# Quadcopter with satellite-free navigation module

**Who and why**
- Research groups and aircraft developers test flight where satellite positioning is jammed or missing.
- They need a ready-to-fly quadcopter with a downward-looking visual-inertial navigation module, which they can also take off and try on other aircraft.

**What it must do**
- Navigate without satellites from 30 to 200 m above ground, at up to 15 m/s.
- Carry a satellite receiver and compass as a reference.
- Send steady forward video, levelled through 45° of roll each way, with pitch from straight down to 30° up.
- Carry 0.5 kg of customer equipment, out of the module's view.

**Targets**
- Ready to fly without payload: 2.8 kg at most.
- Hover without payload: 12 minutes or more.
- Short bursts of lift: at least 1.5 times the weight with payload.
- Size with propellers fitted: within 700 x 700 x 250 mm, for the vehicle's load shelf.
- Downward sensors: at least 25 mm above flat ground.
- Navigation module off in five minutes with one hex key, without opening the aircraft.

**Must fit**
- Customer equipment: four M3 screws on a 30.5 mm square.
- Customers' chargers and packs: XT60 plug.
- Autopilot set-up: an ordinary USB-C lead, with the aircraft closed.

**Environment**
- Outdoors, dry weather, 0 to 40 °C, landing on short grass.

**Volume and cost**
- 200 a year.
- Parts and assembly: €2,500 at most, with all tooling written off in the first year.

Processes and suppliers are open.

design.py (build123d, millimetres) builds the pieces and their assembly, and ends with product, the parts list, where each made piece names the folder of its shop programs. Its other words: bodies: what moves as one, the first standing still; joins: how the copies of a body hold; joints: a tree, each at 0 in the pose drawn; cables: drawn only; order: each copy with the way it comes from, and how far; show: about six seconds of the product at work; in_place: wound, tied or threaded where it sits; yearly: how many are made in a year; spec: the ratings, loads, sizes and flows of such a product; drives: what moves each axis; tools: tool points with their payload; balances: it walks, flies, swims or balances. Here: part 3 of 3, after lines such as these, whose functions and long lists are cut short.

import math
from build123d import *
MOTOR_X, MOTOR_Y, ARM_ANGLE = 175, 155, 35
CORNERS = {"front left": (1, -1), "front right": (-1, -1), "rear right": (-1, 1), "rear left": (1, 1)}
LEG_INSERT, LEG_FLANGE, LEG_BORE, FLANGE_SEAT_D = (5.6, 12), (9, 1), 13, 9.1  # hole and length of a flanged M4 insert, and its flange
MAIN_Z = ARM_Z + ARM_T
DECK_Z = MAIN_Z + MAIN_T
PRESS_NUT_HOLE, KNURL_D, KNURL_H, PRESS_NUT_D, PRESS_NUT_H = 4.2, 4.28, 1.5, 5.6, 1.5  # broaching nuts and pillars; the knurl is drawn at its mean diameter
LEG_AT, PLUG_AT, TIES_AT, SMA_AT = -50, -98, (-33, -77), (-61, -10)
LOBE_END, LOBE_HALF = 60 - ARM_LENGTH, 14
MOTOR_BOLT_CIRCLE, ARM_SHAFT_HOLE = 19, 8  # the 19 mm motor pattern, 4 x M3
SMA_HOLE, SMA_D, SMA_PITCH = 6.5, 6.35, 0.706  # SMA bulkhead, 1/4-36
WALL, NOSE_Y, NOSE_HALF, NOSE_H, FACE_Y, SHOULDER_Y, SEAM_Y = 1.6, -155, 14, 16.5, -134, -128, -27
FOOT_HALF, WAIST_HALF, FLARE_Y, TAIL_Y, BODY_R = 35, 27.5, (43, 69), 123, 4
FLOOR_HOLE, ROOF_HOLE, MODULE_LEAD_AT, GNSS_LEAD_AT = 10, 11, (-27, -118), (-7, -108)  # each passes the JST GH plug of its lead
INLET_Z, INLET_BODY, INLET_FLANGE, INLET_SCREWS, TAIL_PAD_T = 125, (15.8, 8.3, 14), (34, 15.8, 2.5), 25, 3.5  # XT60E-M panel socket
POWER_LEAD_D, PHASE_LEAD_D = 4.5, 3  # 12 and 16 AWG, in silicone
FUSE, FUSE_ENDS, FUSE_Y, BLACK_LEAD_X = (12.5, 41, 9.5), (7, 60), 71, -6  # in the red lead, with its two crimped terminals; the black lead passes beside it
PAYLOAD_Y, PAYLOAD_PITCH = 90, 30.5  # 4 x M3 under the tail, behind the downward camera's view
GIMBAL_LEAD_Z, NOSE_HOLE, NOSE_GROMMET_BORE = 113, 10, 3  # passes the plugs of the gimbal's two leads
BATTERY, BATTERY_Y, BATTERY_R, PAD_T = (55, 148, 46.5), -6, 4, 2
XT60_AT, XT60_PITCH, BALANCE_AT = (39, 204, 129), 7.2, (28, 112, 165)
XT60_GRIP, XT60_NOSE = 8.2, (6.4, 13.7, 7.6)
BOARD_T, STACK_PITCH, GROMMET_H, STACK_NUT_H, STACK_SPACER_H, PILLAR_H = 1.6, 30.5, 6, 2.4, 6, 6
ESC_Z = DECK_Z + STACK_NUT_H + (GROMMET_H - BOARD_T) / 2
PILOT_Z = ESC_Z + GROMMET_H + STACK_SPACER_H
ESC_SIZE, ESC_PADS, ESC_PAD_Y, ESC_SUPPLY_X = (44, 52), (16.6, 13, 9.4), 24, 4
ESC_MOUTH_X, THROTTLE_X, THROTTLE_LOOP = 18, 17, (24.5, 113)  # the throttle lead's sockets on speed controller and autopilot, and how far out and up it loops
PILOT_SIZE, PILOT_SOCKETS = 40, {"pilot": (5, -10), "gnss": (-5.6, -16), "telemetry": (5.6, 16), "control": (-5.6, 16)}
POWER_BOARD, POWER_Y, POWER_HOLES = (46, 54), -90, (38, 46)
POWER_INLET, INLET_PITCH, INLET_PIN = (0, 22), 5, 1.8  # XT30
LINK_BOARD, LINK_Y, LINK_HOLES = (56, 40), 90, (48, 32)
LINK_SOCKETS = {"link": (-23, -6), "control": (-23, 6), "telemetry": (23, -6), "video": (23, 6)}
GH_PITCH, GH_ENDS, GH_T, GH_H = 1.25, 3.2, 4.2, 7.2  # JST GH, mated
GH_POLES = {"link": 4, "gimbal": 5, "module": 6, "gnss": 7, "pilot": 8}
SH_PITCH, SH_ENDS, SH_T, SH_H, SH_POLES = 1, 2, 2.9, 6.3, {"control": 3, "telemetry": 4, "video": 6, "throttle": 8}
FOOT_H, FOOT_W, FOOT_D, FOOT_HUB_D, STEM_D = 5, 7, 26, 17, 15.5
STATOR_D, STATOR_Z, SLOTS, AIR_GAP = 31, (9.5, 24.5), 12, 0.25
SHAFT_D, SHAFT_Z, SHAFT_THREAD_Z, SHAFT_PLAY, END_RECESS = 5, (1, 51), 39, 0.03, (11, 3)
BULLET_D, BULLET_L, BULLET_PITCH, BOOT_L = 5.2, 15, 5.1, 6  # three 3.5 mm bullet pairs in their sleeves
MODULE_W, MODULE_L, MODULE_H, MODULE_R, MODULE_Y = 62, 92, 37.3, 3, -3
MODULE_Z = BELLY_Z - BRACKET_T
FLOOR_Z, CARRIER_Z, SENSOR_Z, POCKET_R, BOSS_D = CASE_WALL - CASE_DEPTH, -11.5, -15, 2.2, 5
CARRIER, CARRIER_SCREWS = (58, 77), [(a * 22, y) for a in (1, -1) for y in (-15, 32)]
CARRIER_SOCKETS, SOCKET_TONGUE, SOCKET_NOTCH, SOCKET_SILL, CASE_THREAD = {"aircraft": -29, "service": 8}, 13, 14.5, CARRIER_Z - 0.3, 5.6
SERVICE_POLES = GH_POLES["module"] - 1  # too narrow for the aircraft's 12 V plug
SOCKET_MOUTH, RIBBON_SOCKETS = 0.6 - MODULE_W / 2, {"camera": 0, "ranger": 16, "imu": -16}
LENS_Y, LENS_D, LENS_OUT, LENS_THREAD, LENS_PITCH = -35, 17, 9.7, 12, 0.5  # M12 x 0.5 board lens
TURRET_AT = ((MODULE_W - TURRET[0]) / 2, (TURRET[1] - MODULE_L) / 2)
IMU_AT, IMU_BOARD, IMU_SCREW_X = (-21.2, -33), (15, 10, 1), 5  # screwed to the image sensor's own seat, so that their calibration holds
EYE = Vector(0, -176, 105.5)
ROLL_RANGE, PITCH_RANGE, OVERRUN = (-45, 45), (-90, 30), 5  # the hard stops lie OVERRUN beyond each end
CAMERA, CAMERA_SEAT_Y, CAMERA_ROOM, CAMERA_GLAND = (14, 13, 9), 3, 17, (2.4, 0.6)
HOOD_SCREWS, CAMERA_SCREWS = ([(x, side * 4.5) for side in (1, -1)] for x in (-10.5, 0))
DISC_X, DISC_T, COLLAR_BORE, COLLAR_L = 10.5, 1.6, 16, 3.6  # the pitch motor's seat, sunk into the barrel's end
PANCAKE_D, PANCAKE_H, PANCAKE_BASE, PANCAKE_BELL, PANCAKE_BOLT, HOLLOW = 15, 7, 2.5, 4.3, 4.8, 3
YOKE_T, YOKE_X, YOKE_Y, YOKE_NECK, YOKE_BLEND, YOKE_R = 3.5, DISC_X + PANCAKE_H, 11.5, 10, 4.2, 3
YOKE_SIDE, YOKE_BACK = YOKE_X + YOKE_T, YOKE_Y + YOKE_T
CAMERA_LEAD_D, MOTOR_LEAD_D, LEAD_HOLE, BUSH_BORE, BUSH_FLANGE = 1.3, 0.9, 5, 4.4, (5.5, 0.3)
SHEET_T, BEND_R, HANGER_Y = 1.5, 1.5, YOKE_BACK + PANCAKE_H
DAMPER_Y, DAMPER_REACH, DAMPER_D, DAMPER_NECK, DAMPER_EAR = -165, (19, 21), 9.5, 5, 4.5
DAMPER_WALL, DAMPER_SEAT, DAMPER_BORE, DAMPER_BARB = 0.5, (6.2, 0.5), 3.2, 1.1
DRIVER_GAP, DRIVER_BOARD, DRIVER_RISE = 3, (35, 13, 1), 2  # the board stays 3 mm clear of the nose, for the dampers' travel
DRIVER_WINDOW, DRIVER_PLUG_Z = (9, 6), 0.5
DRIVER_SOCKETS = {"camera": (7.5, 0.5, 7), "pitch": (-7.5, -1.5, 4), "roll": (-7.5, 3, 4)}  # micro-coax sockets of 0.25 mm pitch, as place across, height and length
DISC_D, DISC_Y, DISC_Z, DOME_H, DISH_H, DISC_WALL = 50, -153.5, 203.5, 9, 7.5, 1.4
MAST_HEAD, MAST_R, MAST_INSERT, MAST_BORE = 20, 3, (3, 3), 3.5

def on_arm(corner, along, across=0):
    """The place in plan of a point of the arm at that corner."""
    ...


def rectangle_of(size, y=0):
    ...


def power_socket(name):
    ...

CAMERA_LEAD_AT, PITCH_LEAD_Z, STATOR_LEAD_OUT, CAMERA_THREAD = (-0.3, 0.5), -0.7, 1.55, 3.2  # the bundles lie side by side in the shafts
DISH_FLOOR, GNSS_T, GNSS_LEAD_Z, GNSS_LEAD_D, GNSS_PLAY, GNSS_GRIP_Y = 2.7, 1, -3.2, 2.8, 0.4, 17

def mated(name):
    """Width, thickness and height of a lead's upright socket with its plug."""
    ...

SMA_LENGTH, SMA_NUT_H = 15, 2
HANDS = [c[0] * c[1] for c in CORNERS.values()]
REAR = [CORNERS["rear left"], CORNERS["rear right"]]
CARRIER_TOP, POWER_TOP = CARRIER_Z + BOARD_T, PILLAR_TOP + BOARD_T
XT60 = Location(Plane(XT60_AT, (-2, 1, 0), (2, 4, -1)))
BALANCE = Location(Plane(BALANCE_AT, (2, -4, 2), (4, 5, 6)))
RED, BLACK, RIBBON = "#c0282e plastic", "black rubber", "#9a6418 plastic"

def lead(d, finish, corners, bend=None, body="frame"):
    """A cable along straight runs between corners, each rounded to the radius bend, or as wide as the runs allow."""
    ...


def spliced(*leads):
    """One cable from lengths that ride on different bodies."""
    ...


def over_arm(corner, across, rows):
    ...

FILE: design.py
def motor_leads(corner, k):
    """One phase: from the winding over the leg's screw to its bullet, and from there round the standoff to its pad."""
    across, bullet, (sx, sy), pad, low = (PHASE_LEAD_D + 0.05) * k, BULLET_PITCH * k, corner, ESC_PADS[k + 1], PHASE_LEAD_D / 2 + 0.05
    cups, boot = PLUG_AT - BULLET_L / 2, PLUG_AT - BULLET_L / 2 - BOOT_L
    outer = over_arm(corner, across, [(-14, 6), (-19, 6), (TIES_AT[0] + 5, low), (TIES_AT[0] - 5, low), (LEG_AT - 1, 6.4), (LEG_AT - 17, low), (TIES_AT[1] - 4, low)])
    outer += over_arm(corner, bullet, [(cups + BULLET_L + 3, BULLET_D / 2), (cups + BULLET_L, BULLET_D / 2)])
    inner = over_arm(corner, bullet, [(cups, BULLET_D / 2), (boot - 2, BULLET_D / 2)])
    inner += over_arm(corner, across, [(boot - 14, low), (LOBE_END + 16, low), (LOBE_END + 1, 6.2), (LOBE_END - 19 + k, 6.2)])
    inner += [(sx * (10.4 - 3.1 * k), sy * (56.5 + 3.3 * k), DECK_Z + 3.2), (sx * pad, sy * 33, ESC_Z + BOARD_T + 2), (sx * pad, sy * ESC_PAD_Y, ESC_Z + BOARD_T + 1.5)]
    return [lead(PHASE_LEAD_D, BLACK, outer), lead(PHASE_LEAD_D, BLACK, inner, 3 * PHASE_LEAD_D)]


def coax(corner):
    sx = corner[0]
    return lead(1.4, BLACK, [(*on_arm(corner, SMA_AT[0] - 2.5, SMA_AT[1]), MAIN_Z + 3.3), (*on_arm(corner, SMA_AT[0] - 6, SMA_AT[1] + 1), MAIN_Z + 3),
                             *over_arm(corner, -7.7, [(TIES_AT[1] + 4, 0.7), (PLUG_AT - 20, 0.7)]), *over_arm(corner, -6.5, [(LOBE_END + 26, 3.6)]),
                             *over_arm(corner, -1.5, [(LOBE_END + 6, 8.4), (LOBE_END - 22, 8.4)]), (sx * 16, 58, POWER_TOP + 1.7), (sx * 16, LINK_Y - 20, POWER_TOP + 1.7)], 5)


def link_socket(name):
    return LINK_SOCKETS[name][0], LINK_Y + LINK_SOCKETS[name][1]


def to_driver(name, d, x, z):
    """A bundle's end: from the back of the roll motor through the controller's window, and aside to its socket."""
    across, height, _ = DRIVER_SOCKETS[name]
    back = DRIVER_Y + DRIVER_BOARD[2] + d / 2 + 0.05
    return lead(d, RIBBON, in_gimbal([(x, HANGER_Y, z), (x, back, z), (across - math.copysign(1, across), back, height)]), 3.1 * d)


def through_yoke(d, start, channel_x, shaft_x):
    """A bundle from the pitch motor along the yoke's channel into the roll shaft."""
    _, y, z = start
    return lead(d, RIBBON, in_gimbal([start, (channel_x, y, z), (channel_x, CHANNEL_Y, z), (shaft_x, CHANNEL_Y, z), (shaft_x, YOKE_BACK + PANCAKE_H / 2, z)]), 3.1 * d, "yoke")


def service_loop(name, side, across):
    """From a plug at one end of the gimbal's controller out, up and back behind it, and in through the nose grommet."""
    _, thick, length = mated(name)
    x, y, z = side * (DRIVER_BOARD[0] / 2 + length - GH_T), EYE.Y + DRIVER_Y + DRIVER_BOARD[2] + thick / 2 - 0.2, EYE.Z + DRIVER_PLUG_Z
    out, behind = x + side * 5.5, FACE_Y - 5.2
    return [(x, y, z), (out, y, z), (out, behind, GIMBAL_LEAD_Z), (across, behind, GIMBAL_LEAD_Z)]


def on_plug(place, across, along):
    return tuple((place * Pos(0, across, along)).position)


def in_module(points):
    return [(x, MODULE_Y + y, MODULE_Z + z) for x, y, z in points]


def in_gimbal(points):
    return [(x, EYE.Y + y, EYE.Z + z) for x, y, z in points]


PLUG_TOP, PILOT_TOP, PAD_TOP = POWER_TOP + GH_H, PILOT_Z + BOARD_T + GH_H, ESC_Z + BOARD_T + 0.2
LINK_SH_TOP, PILOT_SH_TOP, AIRCRAFT_PLUG = POWER_TOP + SH_H, PILOT_Z + BOARD_T + SH_H, (MODULE_Y + CARRIER_SOCKETS["aircraft"], MODULE_Z + CARRIER_TOP + 2)
CHANNEL_X, CHANNEL_Y, DRIVER_Y, ESC_PLUG_Z = YOKE_X + 1.8, YOKE_Y + 1.6, HANGER_Y + SHEET_T + DRIVER_GAP, ESC_Z + BOARD_T + SH_T / 2 - 0.2

# Rails, and what each feeds
#   22.2 V: battery > XT60 plug and socket, which are the main switch > 12 AWG, with an 80 A fuse in the red lead > speed controller, 4 x 60 A, 1000 uF, with its current sensor. The fuse is there for a short
#     hover takes 16 A. The autopilot reads the sensor and holds the pack to the XT60's rating, 30 A for good and 60 A for seconds; 60 A lifts 2.4 times the weight
#     each motor (20 A for good, 58 A peak): its channel of the speed controller > three 16 AWG leads with 3.5 mm bullets (30 A, 60 A peak); no brakes or encoders
#     the controller steps the voltage down, so a motor that speeds up from hover with 58 A takes 26 A from the pack
#   22.2 V, 3 A: speed controller's front pads > XT30 > fuse on the power board
#   12 V, 3 A, power board: data link 0.8 A; through a 1 A electronic fuse each, navigation module 0.6 A (with the autopilot's UART) and gimbal controller 0.5 A (with its UART)
#     a short on either lead that leaves the housing is held to 1 A, which one pole of its plug bears; with both shorted the rail gives 2.8 A, and the data link keeps its 12 V
#     roll and pitch motor, each with its angle sensor, and the nose camera: gimbal controller > leads through the hollow shafts; video > data link
#     image sensor, inertial unit and ranger: the module's carrier board, 5 V and 3.3 V > one ribbon each; one pulse triggers the exposure and marks the inertial sample
#   5 V, 2 A on two poles each way, power board: autopilot; from it the satellite receiver with its compass
#   Control and stop: sticks and kill switch > both rod antennas > data link > S.BUS > autopilot > throttle ribbon, which holds all four channels off. A lost link lands the aircraft
cables = [
    *[wire for corner in CORNERS.values() for k in (-1, 0, 1) for wire in motor_leads(corner, k)],
    *[coax(corner) for corner in REAR],
    *[lead(POWER_LEAD_D, finish, [(22, BATTERY_Y + BATTERY[1] / 2, 144 + 2.5 * side), (23, 88, 140 + 2.5 * side), (27, 130, 141 + 2.5 * side),
                                  on_plug(XT60, side * XT60_PITCH / 2, -25), on_plug(XT60, side * XT60_PITCH / 2, -XT60_GRIP)]) for side, finish in ((1, RED), (-1, BLACK))],
    # socket to speed controller, the red lead through the main fuse
    lead(POWER_LEAD_D, RED, [(XT60_PITCH / 2, TAIL_Y - INLET_BODY[2], INLET_Z), (XT60_PITCH / 2, FUSE_Y + FUSE_ENDS[1] / 2, INLET_Z)]),
    lead(POWER_LEAD_D, RED, [(XT60_PITCH / 2, FUSE_Y - FUSE_ENDS[1] / 2, INLET_Z), (ESC_SUPPLY_X, ESC_PAD_Y + 2, INLET_Z), (ESC_SUPPLY_X, ESC_PAD_Y, PAD_TOP)], 14),
    lead(POWER_LEAD_D, BLACK, [(-XT60_PITCH / 2, TAIL_Y - INLET_BODY[2], INLET_Z), *((BLACK_LEAD_X, y, INLET_Z - (FUSE[2] - POWER_LEAD_D) / 2) for y in (FUSE_Y + FUSE[1] / 2, ESC_PAD_Y + 2)),
                               (-ESC_SUPPLY_X, ESC_PAD_Y, PAD_TOP)], 14),
    *[lead(1.3, RED if k == 3 else BLACK, [(18 + 1.4 * k, BATTERY_Y + BATTERY[1] / 2, 156 - 0.5 * k), on_plug(BALANCE, 1.7 * k, -12),
                                                             on_plug(BALANCE, 2.3 * k, -6.5)], 4) for k in range(-3, 4)],
    *[lead(2, finish, [(side * ESC_SUPPLY_X, -ESC_PAD_Y, PAD_TOP + 0.9), (side * ESC_SUPPLY_X, -36, PAD_TOP + 2), (side * 2.5, -50, 112), (side * 2.5, POWER_Y + POWER_INLET[1], 112),
                       (side * 2.5, POWER_Y + POWER_INLET[1], POWER_TOP + 14)], 7) for side, finish in ((1, RED), (-1, BLACK))],
    # The throttle ribbon, 8 wires and 40 long, goes into the speed controller first, and loops round the seated autopilot's edge into the socket on its top
    lead(0.8, BLACK, [(ESC_MOUTH_X + SH_H - GH_T, 0, ESC_PLUG_Z), (THROTTLE_LOOP[0], 0, ESC_PLUG_Z), (THROTTLE_LOOP[0], 0, THROTTLE_LOOP[1]),
                      (THROTTLE_X, 0, THROTTLE_LOOP[1]), (THROTTLE_X, 0, PILOT_SH_TOP)], 3.5),
    lead(2.4, BLACK, [(*power_socket("pilot"), PLUG_TOP), (*power_socket("pilot"), 113), (9, -58, 116), (*PILOT_SOCKETS["pilot"], 116), (*PILOT_SOCKETS["pilot"], PILOT_TOP)], 8),
    lead(2, BLACK, [(*power_socket("link"), PLUG_TOP), (*power_socket("link"), 112), (-14.5, -58, 111.5), (-14.5, 56, 111), (*link_socket("link"), 108), (*link_socket("link"), PLUG_TOP)], 7),
    lead(1.6, BLACK, [(*PILOT_SOCKETS["telemetry"], PILOT_SH_TOP), (*PILOT_SOCKETS["telemetry"], 114), (11, 28, 114), (11, 56, 107), (*link_socket("telemetry"), 106), (*link_socket("telemetry"), LINK_SH_TOP)], 6),
    lead(1.6, BLACK, [(*PILOT_SOCKETS["control"], PILOT_SH_TOP), (*PILOT_SOCKETS["control"], 114), (-11, 28, 114), (-11, 60, 114), (*link_socket("control"), 113), (*link_socket("control"), LINK_SH_TOP)], 6),
    lead(GNSS_LEAD_D, BLACK, [(0, DISC_Y + 11, DISC_Z + GNSS_LEAD_Z), (0, DISC_Y + 43, DISC_Z + GNSS_LEAD_Z), (-13.5, -123, 168), (-13, -121, 153), (*GNSS_LEAD_AT, 144), (*GNSS_LEAD_AT, 118),
                              (*PILOT_SOCKETS["gnss"], 116), (*PILOT_SOCKETS["gnss"], PILOT_TOP)], 9),
    lead(2.4, BLACK, [(SOCKET_MOUTH + GH_T - GH_H, *AIRCRAFT_PLUG), (-42, *AIRCRAFT_PLUG), (-39, -54, 63), (-31, -88, 61), (-28, -108, 63), (*MODULE_LEAD_AT, 70),
                      (*MODULE_LEAD_AT, 106), (*power_socket("module"), 106), (*power_socket("module"), PLUG_TOP)]),
    # Supply and video leads hang out of the nose until the roof is on, and are then plugged in from the two sides; their loops leave the dampers free
    lead(1.6, BLACK, [*service_loop("gimbal", 1, 0.65), (0.65, -119, GIMBAL_LEAD_Z), (*power_socket("gimbal"), GIMBAL_LEAD_Z), (*power_socket("gimbal"), PLUG_TOP)], 5),
    lead(1.2, BLACK, [*service_loop("video", -1, -0.85), (-0.85, -110, GIMBAL_LEAD_Z), (14.5, -60, 110), (14.5, 56, 110.5), (*link_socket("video"), 110), (*link_socket("video"), LINK_SH_TOP)], 4),

    # The bundles twist in the hollow shafts, and lie still in the yoke
    spliced(lead(CAMERA_LEAD_D, RIBBON, in_gimbal([(x, *CAMERA_LEAD_AT) for x in (CAMERA[0] / 2 + CAMERA_GLAND[1], DISC_X)]), body="camera"),
            through_yoke(CAMERA_LEAD_D, (YOKE_X - PANCAKE_H / 2, *CAMERA_LEAD_AT), CHANNEL_X, CAMERA_LEAD_AT[0]), to_driver("camera", CAMERA_LEAD_D, *CAMERA_LEAD_AT)),
    spliced(through_yoke(MOTOR_LEAD_D, (YOKE_X, -STATOR_LEAD_OUT, PITCH_LEAD_Z), YOKE_X + 3.1 * MOTOR_LEAD_D, 0), to_driver("pitch", MOTOR_LEAD_D, 0, PITCH_LEAD_Z)),
    to_driver("roll", MOTOR_LEAD_D, PITCH_LEAD_Z, STATOR_LEAD_OUT),
    # ribbons in the module
    *[lead(0.25, RIBBON, in_module([(x, y, z), (x, -CARRIER[1] / 2 - 2.5, z), (to, -CARRIER[1] / 2 - 2.5, CARRIER_TOP + 0.6), (to, -CARRIER[1] / 2 + 1, CARRIER_TOP + 0.15)]), 1)
      for (x, y, z), to in zip(((0, LENS_Y - 5, SENSOR_Z + 2.3), (18, TURRET_AT[1] - 6, FLOOR_Z + 2), (IMU_AT[0], IMU_AT[1] - 4.7, SENSOR_Z + 1.6)), RIBBON_SOCKETS.values())],
]


# ---- Product
def made(folder, material, finish):
    return {"folder": folder, "material": material, "finish": finish}


def bought(name, finish, grams, material=None, threads=None):
    return {"bought": name, "finish": finish, "grams": grams, **({"material": material} if material else {}), **({"threads": threads} if threads else {})}


def standard(name, finish="blackened steel"):
    return {"bought": name, "finish": finish}


def thread(male, d, pitch, start, end):
    return {"male": male, "d": d, "pitch": pitch, "from": list(start), "to": list(end)}


def copies(name, count, first=1):
    return [f"{name}-{k}" for k in range(first, first + count)]


def put(names, way=(0, 0, 1), travel=40):
    return {"put": [names] if isinstance(names, str) else names, "from": list(way), "travel": travel}


def start(name):
    return {"put": [name]}


BELOW, AHEAD, BEHIND, LEFT, RIGHT = (0, 0, -1), (0, -1, 0), (0, 1, 0), (1, 0, 0), (-1, 0, 0)
ROTORS = [f"rotor {name}" for name in CORNERS]
PROP_COPIES = ["Clockwise propeller-1", "Anticlockwise propeller-1", "Clockwise propeller-2", "Anticlockwise propeller-2"]
LAMINATE, CARBON, NYLON, ANODISED = "phenolic laminate", "#1d1e1f plastic", "#1b1b1c plastic", "black anodised"
GIMBAL_MOTOR = "brushless gimbal motor 15 x 7, 12 V 0.4 A, hollow shaft, two ball bearings, magnetic angle sensor"
MOTOR = "brushless outrunner motor 3115, 900 rpm/V, 22.2 V 60 A, balanced, M5 shaft, three 16 AWG leads"
BULLETS = "three 3.5 mm bullet connector pairs, 30 A, 60 A peak, in sleeves"
POWER_PLUGS = {"module": "Signal plug", "link": "Link plug", "gimbal": "Gimbal plug", "pilot": "Pilot plug"}
BOARD_PLUGS, CARRIER_PLUGS = [f"{piece}-1" for piece in (*POWER_PLUGS.values(), "Inlet plug")], ["Module plug-1", "Service socket-1"]
# Its two sockets are drawn with the leads' plugs in them
GIMBAL_DRIVER = f"two-axis gimbal controller 12 V 1 A, with side-entry sockets JST GH {GH_POLES['gimbal']} poles and JST SH {SH_POLES['video']} poles"
LOCKED = {"Leg screw": copies("Leg insert", 4), "Motor screw": sorted(4 * copies("Motor base", 4)), "Outer arm screw": copies("Press nut", 8),
          "Inner arm screw": copies("Standoff", 4), "Standoff screw": copies("Standoff", 4, 5), "Top screw": copies("Standoff", 8), "Board screw": copies("Board pillar", 8),
          "Stack screw": copies("Stack nut", 4), "Bracket screw": copies("Belly nut", 4), "Module screw": 4 * ["Module lid-1"], "Case screw": 4 * ["Module lid-1"],
          "Hood screw": 2 * ["Module case-1"], "Sensor screw": 4 * ["Module case-1"], "Carrier screw": 4 * ["Module case-1"], "Module lens": ["Module case-1"],
          "Dish screw": copies("Mast insert", 2), "Seat screw": 2 * ["Nose camera-1"], "Post screw": copies("Post nut", 6), "Hanger screw": copies("Hanger nut", 2), "Controller screw": copies("Controller nut", 2),
          "Stator screw": sorted(2 * copies("Gimbal stator", 2)), "Rotor screw": sorted(2 * copies("Gimbal rotor", 2))}


def arm_steps(n, corner):
    """The first arm is laid between the plates; each other slides in along its length. Its screws follow at once, and are tightened when all four are in."""
    outward = (corner[0] * math.cos(math.radians(ARM_ANGLE)), corner[1] * math.sin(math.radians(ARM_ANGLE)), 0)
    arm = [put("Arm-1", BELOW), put("@belly", BELOW)] if n == 1 else [put(f"Arm-{n}", outward, 80)]
    return [*arm, put(copies("Outer arm screw", 2, 2 * n - 1), BELOW), put(f"Standoff-{n}", travel=60), put(f"Inner arm screw-{n}", BELOW),
            put(f"Standoff-{n + 4}", travel=60), put(f"Standoff screw-{n}", BELOW)]


product = {
    "name": "Quadcopter with visual-inertial navigation module",
    "yearly": 200,
    "pieces": {
        "Main plate": made("main_plate", "aluminium 6061-T6", ANODISED),
        "Belly plate": made("belly_plate", "aluminium 6061-T6", ANODISED),
        "Top plate": made("top_plate", LAMINATE, CARBON),
        "Arm": made("arm", "aluminium 6061-T6", ANODISED),
        "Module bracket": made("module_bracket", LAMINATE, CARBON),
        "Gimbal shelf": made("gimbal_shelf", LAMINATE, CARBON),
        "Damper plate": made("damper_plate", LAMINATE, CARBON),
        "Gimbal guard": made("gimbal_guard", LAMINATE, CARBON),
        "Standoff": made("standoff", "aluminium 6061-T6", ANODISED),
        "Leg": made("leg", "PA6", NYLON),
        "Front shell": made("front_shell", "PA12", NYLON),
        "Rear shell": made("rear_shell", "PA12", NYLON),
        "Battery pad": made("battery_pad", "rubber EPDM", "black rubber"),
        # A stock size: two moulds would not pay at this yearly number
        "Clockwise propeller": bought("three-blade propeller 10 x 5 inch, clockwise, bore 5", NYLON, 16, "PA6-GF30"),
        "Anticlockwise propeller": bought("three-blade propeller 10 x 5 inch, anticlockwise, bore 5", NYLON, 16, "PA6-GF30"),
        "Module case": made("module_case", "aluminium 6061-T6", ANODISED),
        "Module lid": made("module_lid", "aluminium 6061-T6", ANODISED),
        "Ranger hood": made("ranger_hood", "aluminium 6061-T6", ANODISED),
        "Carrier board": made("carrier_board", "FR4", "green plastic"),
        "Power board": made("power_board", "FR4", "green plastic"),
        "Mast": made("mast", "PA12", NYLON),
        "Antenna dish": made("antenna_dish", "PA12", NYLON),
        "Antenna dome": made("antenna_dome", "PA12", NYLON),
        "Gimbal hanger": made("gimbal_hanger", "aluminium 5052-H32", ANODISED),
        "Gimbal yoke": made("gimbal_yoke", "aluminium 6061-T6", ANODISED),
        "Camera cradle": made("camera_cradle", "aluminium 6061-T6", ANODISED),
        "Camera hood": made("camera_hood", "PA12", NYLON),
        "Motor base": bought(MOTOR, ANODISED, 44, "aluminium", [thread(False, 3, 0.5, (x, y, 0), (x, y, FOOT_H)) for x, y in rectangle_of(2 * [MOTOR_BOLT_CIRCLE / math.sqrt(2)])]),
        "Winding": bought(MOTOR, "copper", 22, "copper"),
        "Motor bell": bought(MOTOR, "black paint", 48, "steel", [thread(True, SHAFT_D, 0.8, (0, 0, SHAFT_THREAD_Z), (0, 0, SHAFT_Z[1]))]),
        # A flight pack has no cut-out and no thermistor of its own: the autopilot limits its current and lands at 3.5 V a cell, and it is charged off the aircraft through the balance plug
        "Battery": bought("lithium polymer battery 6S 22.2 V 5200 mAh 45C", "#101011 plastic", 760),
        "Battery strap": bought("hook-and-loop battery strap 20 x 300 with buckle", "#161617 fabric", 6, "fabric"),
        # Both plugs come on the battery's own leads, and go on and off with it
        "Battery plug": bought("XT60 plug", "#c8901c plastic", 3.5),
        "Battery socket": bought("XT60E-M panel socket, the 22.2 V supply inlet", "#c8901c plastic", 6),
        "Main fuse": bought("MIDI bolt-down fuse 80 A 32 V, breaking 2000 A, with two M5 ring terminals for 12 AWG and their screws, in shrink sleeve", "black plastic", 20),
        "Lead strap": bought("hook-and-loop cable strap 10 x 80", "#161617 fabric", 0.5, "fabric"),
        "Capacitor tape": bought("double-sided foam tape 8 x 16 x 1", "grey foam", 0.05, "foam"),
        "Balance plug": bought("JST XH balance plug, 7 poles, with grip", "#cfcdc8 plastic", 1.5),
        "Motor plug": bought(BULLETS, "#b8791a plastic", 4),
        "Plug boot": bought(BULLETS, "black plastic", 0.3),
        "Plug tie": bought("cable tie 2.5 x 100", "black plastic", 0.2, "PA6"),
        "Lead tie": bought("cable tie 2.5 x 80", "black plastic", 0.2, "PA6"),
        "Antenna socket": bought("SMA bulkhead jack, right angle", "gold", 4, "brass", [thread(True, SMA_D, SMA_PITCH, (0, 0, 0), (0, 0, -SMA_LENGTH))]),
        "Antenna nut": bought("SMA nut 1/4-36", "gold", 0.5, "brass", [thread(False, SMA_D, SMA_PITCH, (0, 0, 0), (0, 0, SMA_NUT_H))]),
        "Rod antenna": bought("hinged dipole antenna with SMA plug, 1.4 GHz", "black plastic", 22, None, [thread(False, SMA_D, SMA_PITCH, (0, 0, 0), (0, 0, -7))]),
        "Speed controller": bought("four-channel speed controller 6S 4 x 60 A, with current sensor", "#15301f plastic", 22),
        "Capacitor": bought("electrolytic capacitor 1000 uF 35 V", "#1c1c30 plastic", 4),
        "Autopilot": bought("autopilot 5 V 2 W, with gyroscope, accelerometer, barometer and logging card", "#1a1d3a plastic", 14),
        "Data link": bought("control, video and data radio 12 V 9 W, two antennas, S.BUS output, with heat sink and fan", "dark grey paint", 55, "aluminium"),
        **{piece: bought(f"JST GH upright socket and plug, {GH_POLES[name]} poles", "#e8e0c8 plastic", 0.4) for name, piece in POWER_PLUGS.items()},
        "Module plug": bought(f"JST GH side socket and plug, {GH_POLES['module']} poles", "#e8e0c8 plastic", 0.4),
        "Service socket": bought(f"JST GH side socket, {SERVICE_POLES} poles", "#e8e0c8 plastic", 0.2),
        "Inlet plug": bought("XT30 board plug pair", "#e0a21c plastic", 2),
        "Stack grommet": bought("silicone board grommet M3", "#3a78c8 rubber", 0.1, "silicone"),
        "Stack spacer": bought("nylon spacer 3.2 x 6 x 6", "black plastic", 0.15, "PA6"),
        "Floor grommet": bought("slit rubber grommet for a 10 hole in 3 sheet", "black rubber", 0.5, "rubber"),
        "Roof grommet": bought("slit rubber grommet for an 11 hole in 2.5 sheet", "black rubber", 0.5, "rubber"),
        "Nose grommet": bought("slit rubber grommet for a 10 hole in 1.6 sheet", "black rubber", 0.4, "rubber"),
        "Module lens": bought("board lens M12 x 0.5, 2.7 mm, 66 x 52 degrees", "black paint", 5, None, [thread(True, LENS_THREAD, LENS_PITCH, (0, 0, 0), (0, 0, 5))]),
        "Image sensor": bought("global-shutter image sensor board 1600 x 1200, with trigger and strobe, 3.3 V 0.3 W", "green plastic", 2),
        "Ranger": bought("laser ranger 905 nm, 200 m, 5 V 0.6 W", "black plastic", 5),
        "IMU board": bought("six-axis inertial sensor board, with frame sync and data-ready, 3.3 V", "green plastic", 0.6),
        "Processor": bought("processor module, solder-down, 5 V 5 W", "#15301f plastic", 7),
        "Gap pad": bought("thermal gap pad 15 x 15 x 2", "#8fa3b8 rubber", 1.2, "silicone"),
        "Satellite receiver": bought("satellite receiver with patch antenna and compass, 5 V 0.3 W", "#c8b48c plastic", 16),
        "Damper": bought(f"silicone gimbal damper ball {DAMPER_D}, wall {DAMPER_WALL}, 30 Shore A", "#222223 rubber", 0.25, "silicone"),
        "Gimbal post": bought("aluminium spacer 2.2 x 3.6 x 5", ANODISED, 0.1, "aluminium"),
        "Controller spacer": bought("nylon spacer 2.2 x 4 x 3", "black plastic", 0.05, "PA6"),
        "Ribbon bush": bought("flanged nylon bush 4.4 x 4.9 x 1.5", "black plastic", 0.01, "PA6"),
        "Yoke tape": bought("self-adhesive acetate cloth tape 6 x 32 x 0.2", "#161617 fabric", 0.03, "fabric"),
        "Gimbal controller": bought(GIMBAL_DRIVER, "#15301f plastic", 2.5),
        **{name: bought(GIMBAL_DRIVER, "#d8c490 plastic", grams) for name, grams in (("Gimbal socket", 0.4), ("Video socket", 0.2))},
        "Gimbal stator": bought(GIMBAL_MOTOR, ANODISED, 3, None, [thread(False, 1.6, 0.35, (s * PANCAKE_BOLT, 0, 0), (s * PANCAKE_BOLT, 0, PANCAKE_BASE)) for s in (1, -1)]),
        "Gimbal rotor": bought(GIMBAL_MOTOR, ANODISED, 2.5, None, [thread(False, 1.6, 0.35, (s * PANCAKE_BOLT, 0, PANCAKE_H), (s * PANCAKE_BOLT, 0, PANCAKE_H - 3.2)) for s in (1, -1)]),
        "Nose camera": bought("14 mm camera in an aluminium case, with lens and inertial sensor, 5 V 1 W", "#3c4048 paint", 4, "aluminium",
                              [thread(False, 1.6, 0.35, (x, y, -CAMERA_SEAT_Y), (x, y, CAMERA_THREAD - CAMERA_SEAT_Y)) for x, y in CAMERA_SCREWS]),
        "Stator washer": bought("washer 1.7 x 4 x 0.3", "blackened steel", 0.02, "steel"),
        **{name: bought("broaching nut M3 for aluminium, knurled shank, 4.2 hole", "zinc steel", 0.3, "steel", [thread(False, 3, 0.5, (0, 0, PRESS_NUT_H), (0, 0, -KNURL_H))])
           for name in ("Press nut", "Belly nut", "Payload nut")},
        "Board pillar": bought(f"broaching standoff M3 x {PILLAR_H} for aluminium, knurled shank, 4.2 hole", "zinc steel", 0.9, "steel", [thread(False, 3, 0.5, (0, 0, PILLAR_H), (0, 0, -KNURL_H))]),
        "Leg insert": bought(f"flanged heat-set insert M4 x {LEG_INSERT[1]}, knurled, {LEG_INSERT[0]} hole, flange {LEG_FLANGE[0]} x {LEG_FLANGE[1]}", "brass", 1.7, "brass",
                             [thread(False, 4, 0.7, (0, 0, 0), (0, 0, -LEG_INSERT[1]))]),
        "Mast insert": standard(f"INSERT M2x{MAST_INSERT[1]}", "brass"),
        **{name: standard(f"ISO7380 M3x{length}") for name, length in (
            ("Outer arm screw", 14), ("Inner arm screw", 18), ("Standoff screw", 10),
            ("Motor screw", 10), ("Stack screw", 30), ("Board screw", 6), ("Bracket screw", 10), ("Socket screw", 12), ("Mast screw", 16))},
        **{name: standard(size) for name, size in (
            ("Case screw", "ISO4762 M2x10"), ("Hood screw", "ISO4762 M2x12"), ("Post screw", "ISO4762 M2x12"), ("Sensor screw", "ISO7045 M2x5"),
            ("Carrier screw", "ISO7045 M2x5"), ("Hanger screw", "ISO7045 M2x6"), ("Controller screw", "ISO7045 M2x8"), ("Stator screw", "ISO7045 M1.6x4"),
            ("Rotor screw", "ISO7045 M1.6x4"), ("Dish screw", "ISO7045 M2x5"), ("Dome screw", "TAPPING 1.7x8"), ("Camera screw", "TAPPING 1.7x6"),
            ("Top screw", "ISO10642 M3x8"), ("Leg washer", "ISO7089 M4"), ("Mast washer", "ISO7089 M3"), ("Propeller washer", "ISO7089 M5"), ("Propeller nut", "ISO7040 M5"),
            ("Stack nut", "ISO4032 M3"), ("Stack locknut", "ISO10511 M3"), ("Mast nut", "ISO10511 M3"), ("Post nut", "ISO4032 M2"),
            ("Module screw", "ISO10642 M3x8"), ("Socket nut", "ISO10511 M3"), ("Hanger nut", "ISO4032 M2"), ("Controller nut", "ISO4032 M2"),
            ("Leg screw", "ISO7380 M4x16"), ("Seat screw", "ISO7045 M1.6x4"))},
    },
    "bodies": {
        "frame": ["Main plate-1"],
        **{rotor: [f"Motor bell-{n}", PROP_COPIES[n - 1], f"Propeller washer-{n}", f"Propeller nut-{n}"] for n, rotor in enumerate(ROTORS, 1)},
        "yoke": ["Gimbal yoke-1", "Yoke tape-1", "Gimbal rotor-1", "Gimbal stator-2", *copies("Rotor screw", 2), *copies("Stator screw", 2, 3)],
        "camera": ["Camera cradle-1", "Camera hood-1", "Nose camera-1", "Gimbal rotor-2", *copies("Rotor screw", 2, 3), *copies("Seat screw", 2), *copies("Camera screw", 2)],
    },
    "joins": [
        *[[name, "Main plate-1", "press"] for name in copies("Press nut", 8) + copies("Payload nut", 4) + copies("Board pillar", 8)],
        *[[name, "Belly plate-1", "press"] for name in copies("Belly nut", 4)],
        # The inserts are set hot
        *[[f"Leg insert-{n}", f"Leg-{n}", "press"] for n in range(1, 5)], *[[name, "Mast-1", "press"] for name in copies("Mast insert", 2)],
        *[[name, f"Arm-{n}", "tie"] for n in range(1, 5) for name in (f"Plug tie-{n}", *copies("Lead tie", 2, 2 * n - 1))],
        # The straps close by hook and loop, and come off at each change of battery
        *[[name, held, "tie"] for name in copies("Battery strap", 2) for held in ("Battery-1", "Top plate-1")], ["Lead strap-1", "Top plate-1", "tie"],
        # Adhesive backing or double-sided tape, which peels off
        ["Battery pad-1", "Top plate-1", "glue"], ["Capacitor tape-1", "Main plate-1", "glue"], ["Main fuse-1", "Rear shell-1", "glue"], ["Gap pad-1", "Processor-1", "glue"], ["Yoke tape-1", "Gimbal yoke-1", "glue"],
        ["Capacitor-1", "Speed controller-1", "solder"],
        # Only the socket's half of each pair is soldered; the plug's half pulls out with its lead
        *[[name, "Power board-1", "solder"] for name in BOARD_PLUGS],
        *[[name, "Carrier board-1", "solder"] for name in CARRIER_PLUGS],
        ["Processor-1", "Carrier board-1", "solder"],
        ["Ranger-1", "Module case-1", "glue"], ["Ribbon bush-1", "Gimbal hanger-1", "glue"],
        # Medium thread lock, which a key undoes, on each screw in metal that has no locknut, and on the lens once it is focused
        *[[f"{screw_name}-{k}", partner, "glue"] for screw_name, partners in LOCKED.items() for k, partner in enumerate(partners, 1)],
    ],
    "joints": [
        *[{"name": rotor, "type": "hinge", "on": "frame", "moves": rotor, "at": [*on_arm(corner, 0), MAIN_Z + STATOR_Z[1]], "axis": [0, 0, 1]} for rotor, corner in zip(ROTORS, CORNERS.values())],
        {"name": "gimbal roll", "type": "hinge", "on": "frame", "moves": "yoke", "at": [0, EYE.Y + HANGER_Y - PANCAKE_H / 2, EYE.Z], "axis": [0, 1, 0], "range": list(ROLL_RANGE)},
        {"name": "gimbal pitch", "type": "hinge", "on": "yoke", "moves": "camera", "at": [YOKE_X - PANCAKE_H / 2, EYE.Y, EYE.Z], "axis": [-1, 0, 0], "range": list(PITCH_RANGE)},
    ],
    # 900 rpm/V is 10.6 mN m/A. Hover takes 0.11 N m at 5,800 rpm, with the payload up to 0.14 at the rear; a motor gives 0.2 N m (20 A) for good, and 0.6 (58 A) for three seconds
    "drives": [
        *[{"joint": rotor, "by": [f"Motor base-{n}", f"Motor bell-{n}"], "rated": 0.2, "peak": 0.6, "speed": 84000} for n, rotor in enumerate(ROTORS, 1)],
        *[{"joint": joint, "by": [f"Gimbal stator-{n}", f"Gimbal rotor-{n}"], "rated": 0.006, "peak": 0.012, "speed": 200} for n, joint in ((1, "gimbal roll"), (2, "gimbal pitch"))],
    ],
    "tools": [{"on": "Main plate-1", "at": [0, PAYLOAD_Y, MAIN_Z], "payload_kg": 0.5}],
    "balances": True,
    "cables": cables,
    "order": [
        {"group": "carrier", "steps": [start("Carrier board-1"), put("Processor-1"), put(CARRIER_PLUGS)]},
        {"group": "module", "steps": [
            start("Module case-1"), put(["Image sensor-1", "IMU board-1"]), put(copies("Sensor screw", 4)), put("Module lens-1", BELOW), put("Ranger-1"),
            put("@carrier"), put(copies("Carrier screw", 4)), put("Gap pad-1"),
            put("Module lid-1"), put(copies("Case screw", 4), BELOW), put("Ranger hood-1", BELOW), put(copies("Hood screw", 2), BELOW),
            put("Module bracket-1"), put(copies("Module screw", 4))]},
        *[{"group": f"leg {n}", "steps": [start(f"Leg-{n}"), put(f"Leg insert-{n}")]} for n in range(1, 5)],
        {"group": "belly", "steps": [start("Belly plate-1"), put(copies("Belly nut", 4))]},
        {"group": "deck", "steps": [start("Main plate-1"), put(copies("Press nut", 8) + copies("Payload nut", 4)), put(copies("Board pillar", 8)), put("Floor grommet-1"),
                                    put(copies("Stack screw", 4), BELOW), put(copies("Stack nut", 4))]},
        {"group": "controller", "steps": [start("Speed controller-1"), put(copies("Stack grommet", 4)), put("Capacitor-1")]},
        {"group": "autopilot", "steps": [start("Autopilot-1"), put(copies("Stack grommet", 4, 5))]},
        {"group": "regulators", "steps": [start("Power board-1"), put(BOARD_PLUGS)]},
        {"group": "camera", "steps": [start("Camera cradle-1"), put(["Gimbal stator-2", "Gimbal rotor-2"], LEFT), put(copies("Rotor screw", 2, 3), RIGHT),
                                      put("Nose camera-1", AHEAD), put(copies("Seat screw", 2), BEHIND), put("Camera hood-1", AHEAD), put(copies("Camera screw", 2), BEHIND)]},
        {"group": "nose", "steps": [start("Front shell-1"), put("Nose grommet-1", AHEAD)]},
        # The bundles are laid in the yoke and threaded through the roll shaft before the yoke is screwed on; their slack is drawn through as the camera goes in
        {"group": "gimbal", "steps": [
            start("Gimbal hanger-1"), put("Ribbon bush-1", BEHIND), put(["Gimbal stator-1", "Gimbal rotor-1"], AHEAD), put(copies("Stator washer", 2), BEHIND), put(copies("Stator screw", 2), BEHIND),
            put(copies("Controller spacer", 2), BEHIND), put(["Gimbal controller-1", "Gimbal socket-1", "Video socket-1"], BEHIND),
            put(copies("Controller screw", 2), BEHIND), put(copies("Controller nut", 2), AHEAD), put("Gimbal yoke-1", AHEAD), put(copies("Rotor screw", 2), AHEAD),
            put("Gimbal guard-1"), put(copies("Hanger screw", 2)), put(copies("Hanger nut", 2), BELOW), put(copies("Gimbal post", 2, 5), BELOW), put(copies("Post screw", 2, 5)),
            put(copies("Gimbal post", 4)), put("Damper plate-1"), put(copies("Post screw", 4)), put(copies("Post nut", 6), BELOW), put(copies("Damper", 4)), put("Gimbal shelf-1"),
            put("@camera", AHEAD), put(copies("Stator screw", 2, 3), LEFT), put("Yoke tape-1", LEFT)]},
        {"group": "antenna", "steps": [start("Mast-1"), put(copies("Mast insert", 2)), put("Antenna dish-1"), put(copies("Dish screw", 2)), put("Satellite receiver-1"),
                                       put("Antenna dome-1"), put(copies("Dome screw", 3), BELOW, 20)]},
        {"group": "roof", "steps": [start("Top plate-1"), put("Roof grommet-1"), put("@gimbal", BELOW), put("@antenna"), put(copies("Mast washer", 2), travel=20),
                                    put(copies("Mast screw", 2), travel=20), put(copies("Mast nut", 2), BELOW)]},
        start("@deck"), *[step for n, corner in enumerate(CORNERS.values(), 1) for step in arm_steps(n, corner)],
        *[step for n in range(1, 5) for step in (put(f"@leg {n}", BELOW), put(f"Leg washer-{n}"), put(f"Leg screw-{n}"))],
        *[step for n in range(1, 5) for step in (put([f"Motor base-{n}", f"Winding-{n}", f"Motor bell-{n}"]), put(copies("Motor screw", 4, 4 * n - 3), BELOW))],
        put(copies("Antenna socket", 2)), put(copies("Antenna nut", 2), BELOW),
        put("Capacitor tape-1"), put("@controller", travel=70), put(copies("Stack spacer", 4)), put("@autopilot", travel=70), put(copies("Stack locknut", 4)),
        put("@regulators", travel=70), put("Data link-1", travel=70), put(copies("Board screw", 8)),
        *[put([f"Motor plug-{n}", f"Plug boot-{n}"]) for n in range(1, 5)], {"put": copies("Plug tie", 4) + copies("Lead tie", 8), "in_place": "tied"},
        put("@nose", travel=70), put("Rear shell-1", travel=70),
        put("Battery socket-1"), put(copies("Socket screw", 2), BEHIND), put(copies("Socket nut", 2), AHEAD, 12), put("Main fuse-1"),
        put("@roof", travel=70), put(copies("Top screw", 8), travel=20), put("@module", BELOW), put(copies("Bracket screw", 4), BELOW),
        put("Battery pad-1", travel=20), put("Battery-1", travel=60), {"put": [*copies("Battery strap", 2), "Lead strap-1"], "in_place": "tied"}, put(["Battery plug-1", "Balance plug-1"]),
        put(copies("Rod antenna", 2), BELOW), put(PROP_COPIES), put(copies("Propeller washer", 4)), put(copies("Propeller nut", 4)),
    ],
    "show": [
        {"move": {rotor: hand * 540 for rotor, hand in zip(ROTORS, HANDS)}, "seconds": 1.5},
        *[{"move": {**{rotor: hand * turn for rotor, hand in zip(ROTORS, HANDS)}, "gimbal pitch": pitch, "gimbal roll": roll}, "seconds": 1.2, "steady": True}
          for turn, pitch, roll in ((1620, -90, 0), (2700, -30, 35), (3780, 20, -35), (4680, 0, 0))],
    ],
    "spec": {"grams": 2500, "volts": 22.2,
             "loads": [{"on": f"Motor base-{n}", "newtons": 35, "way": [0, 0, 1]} for n in range(1, 5)]},
}
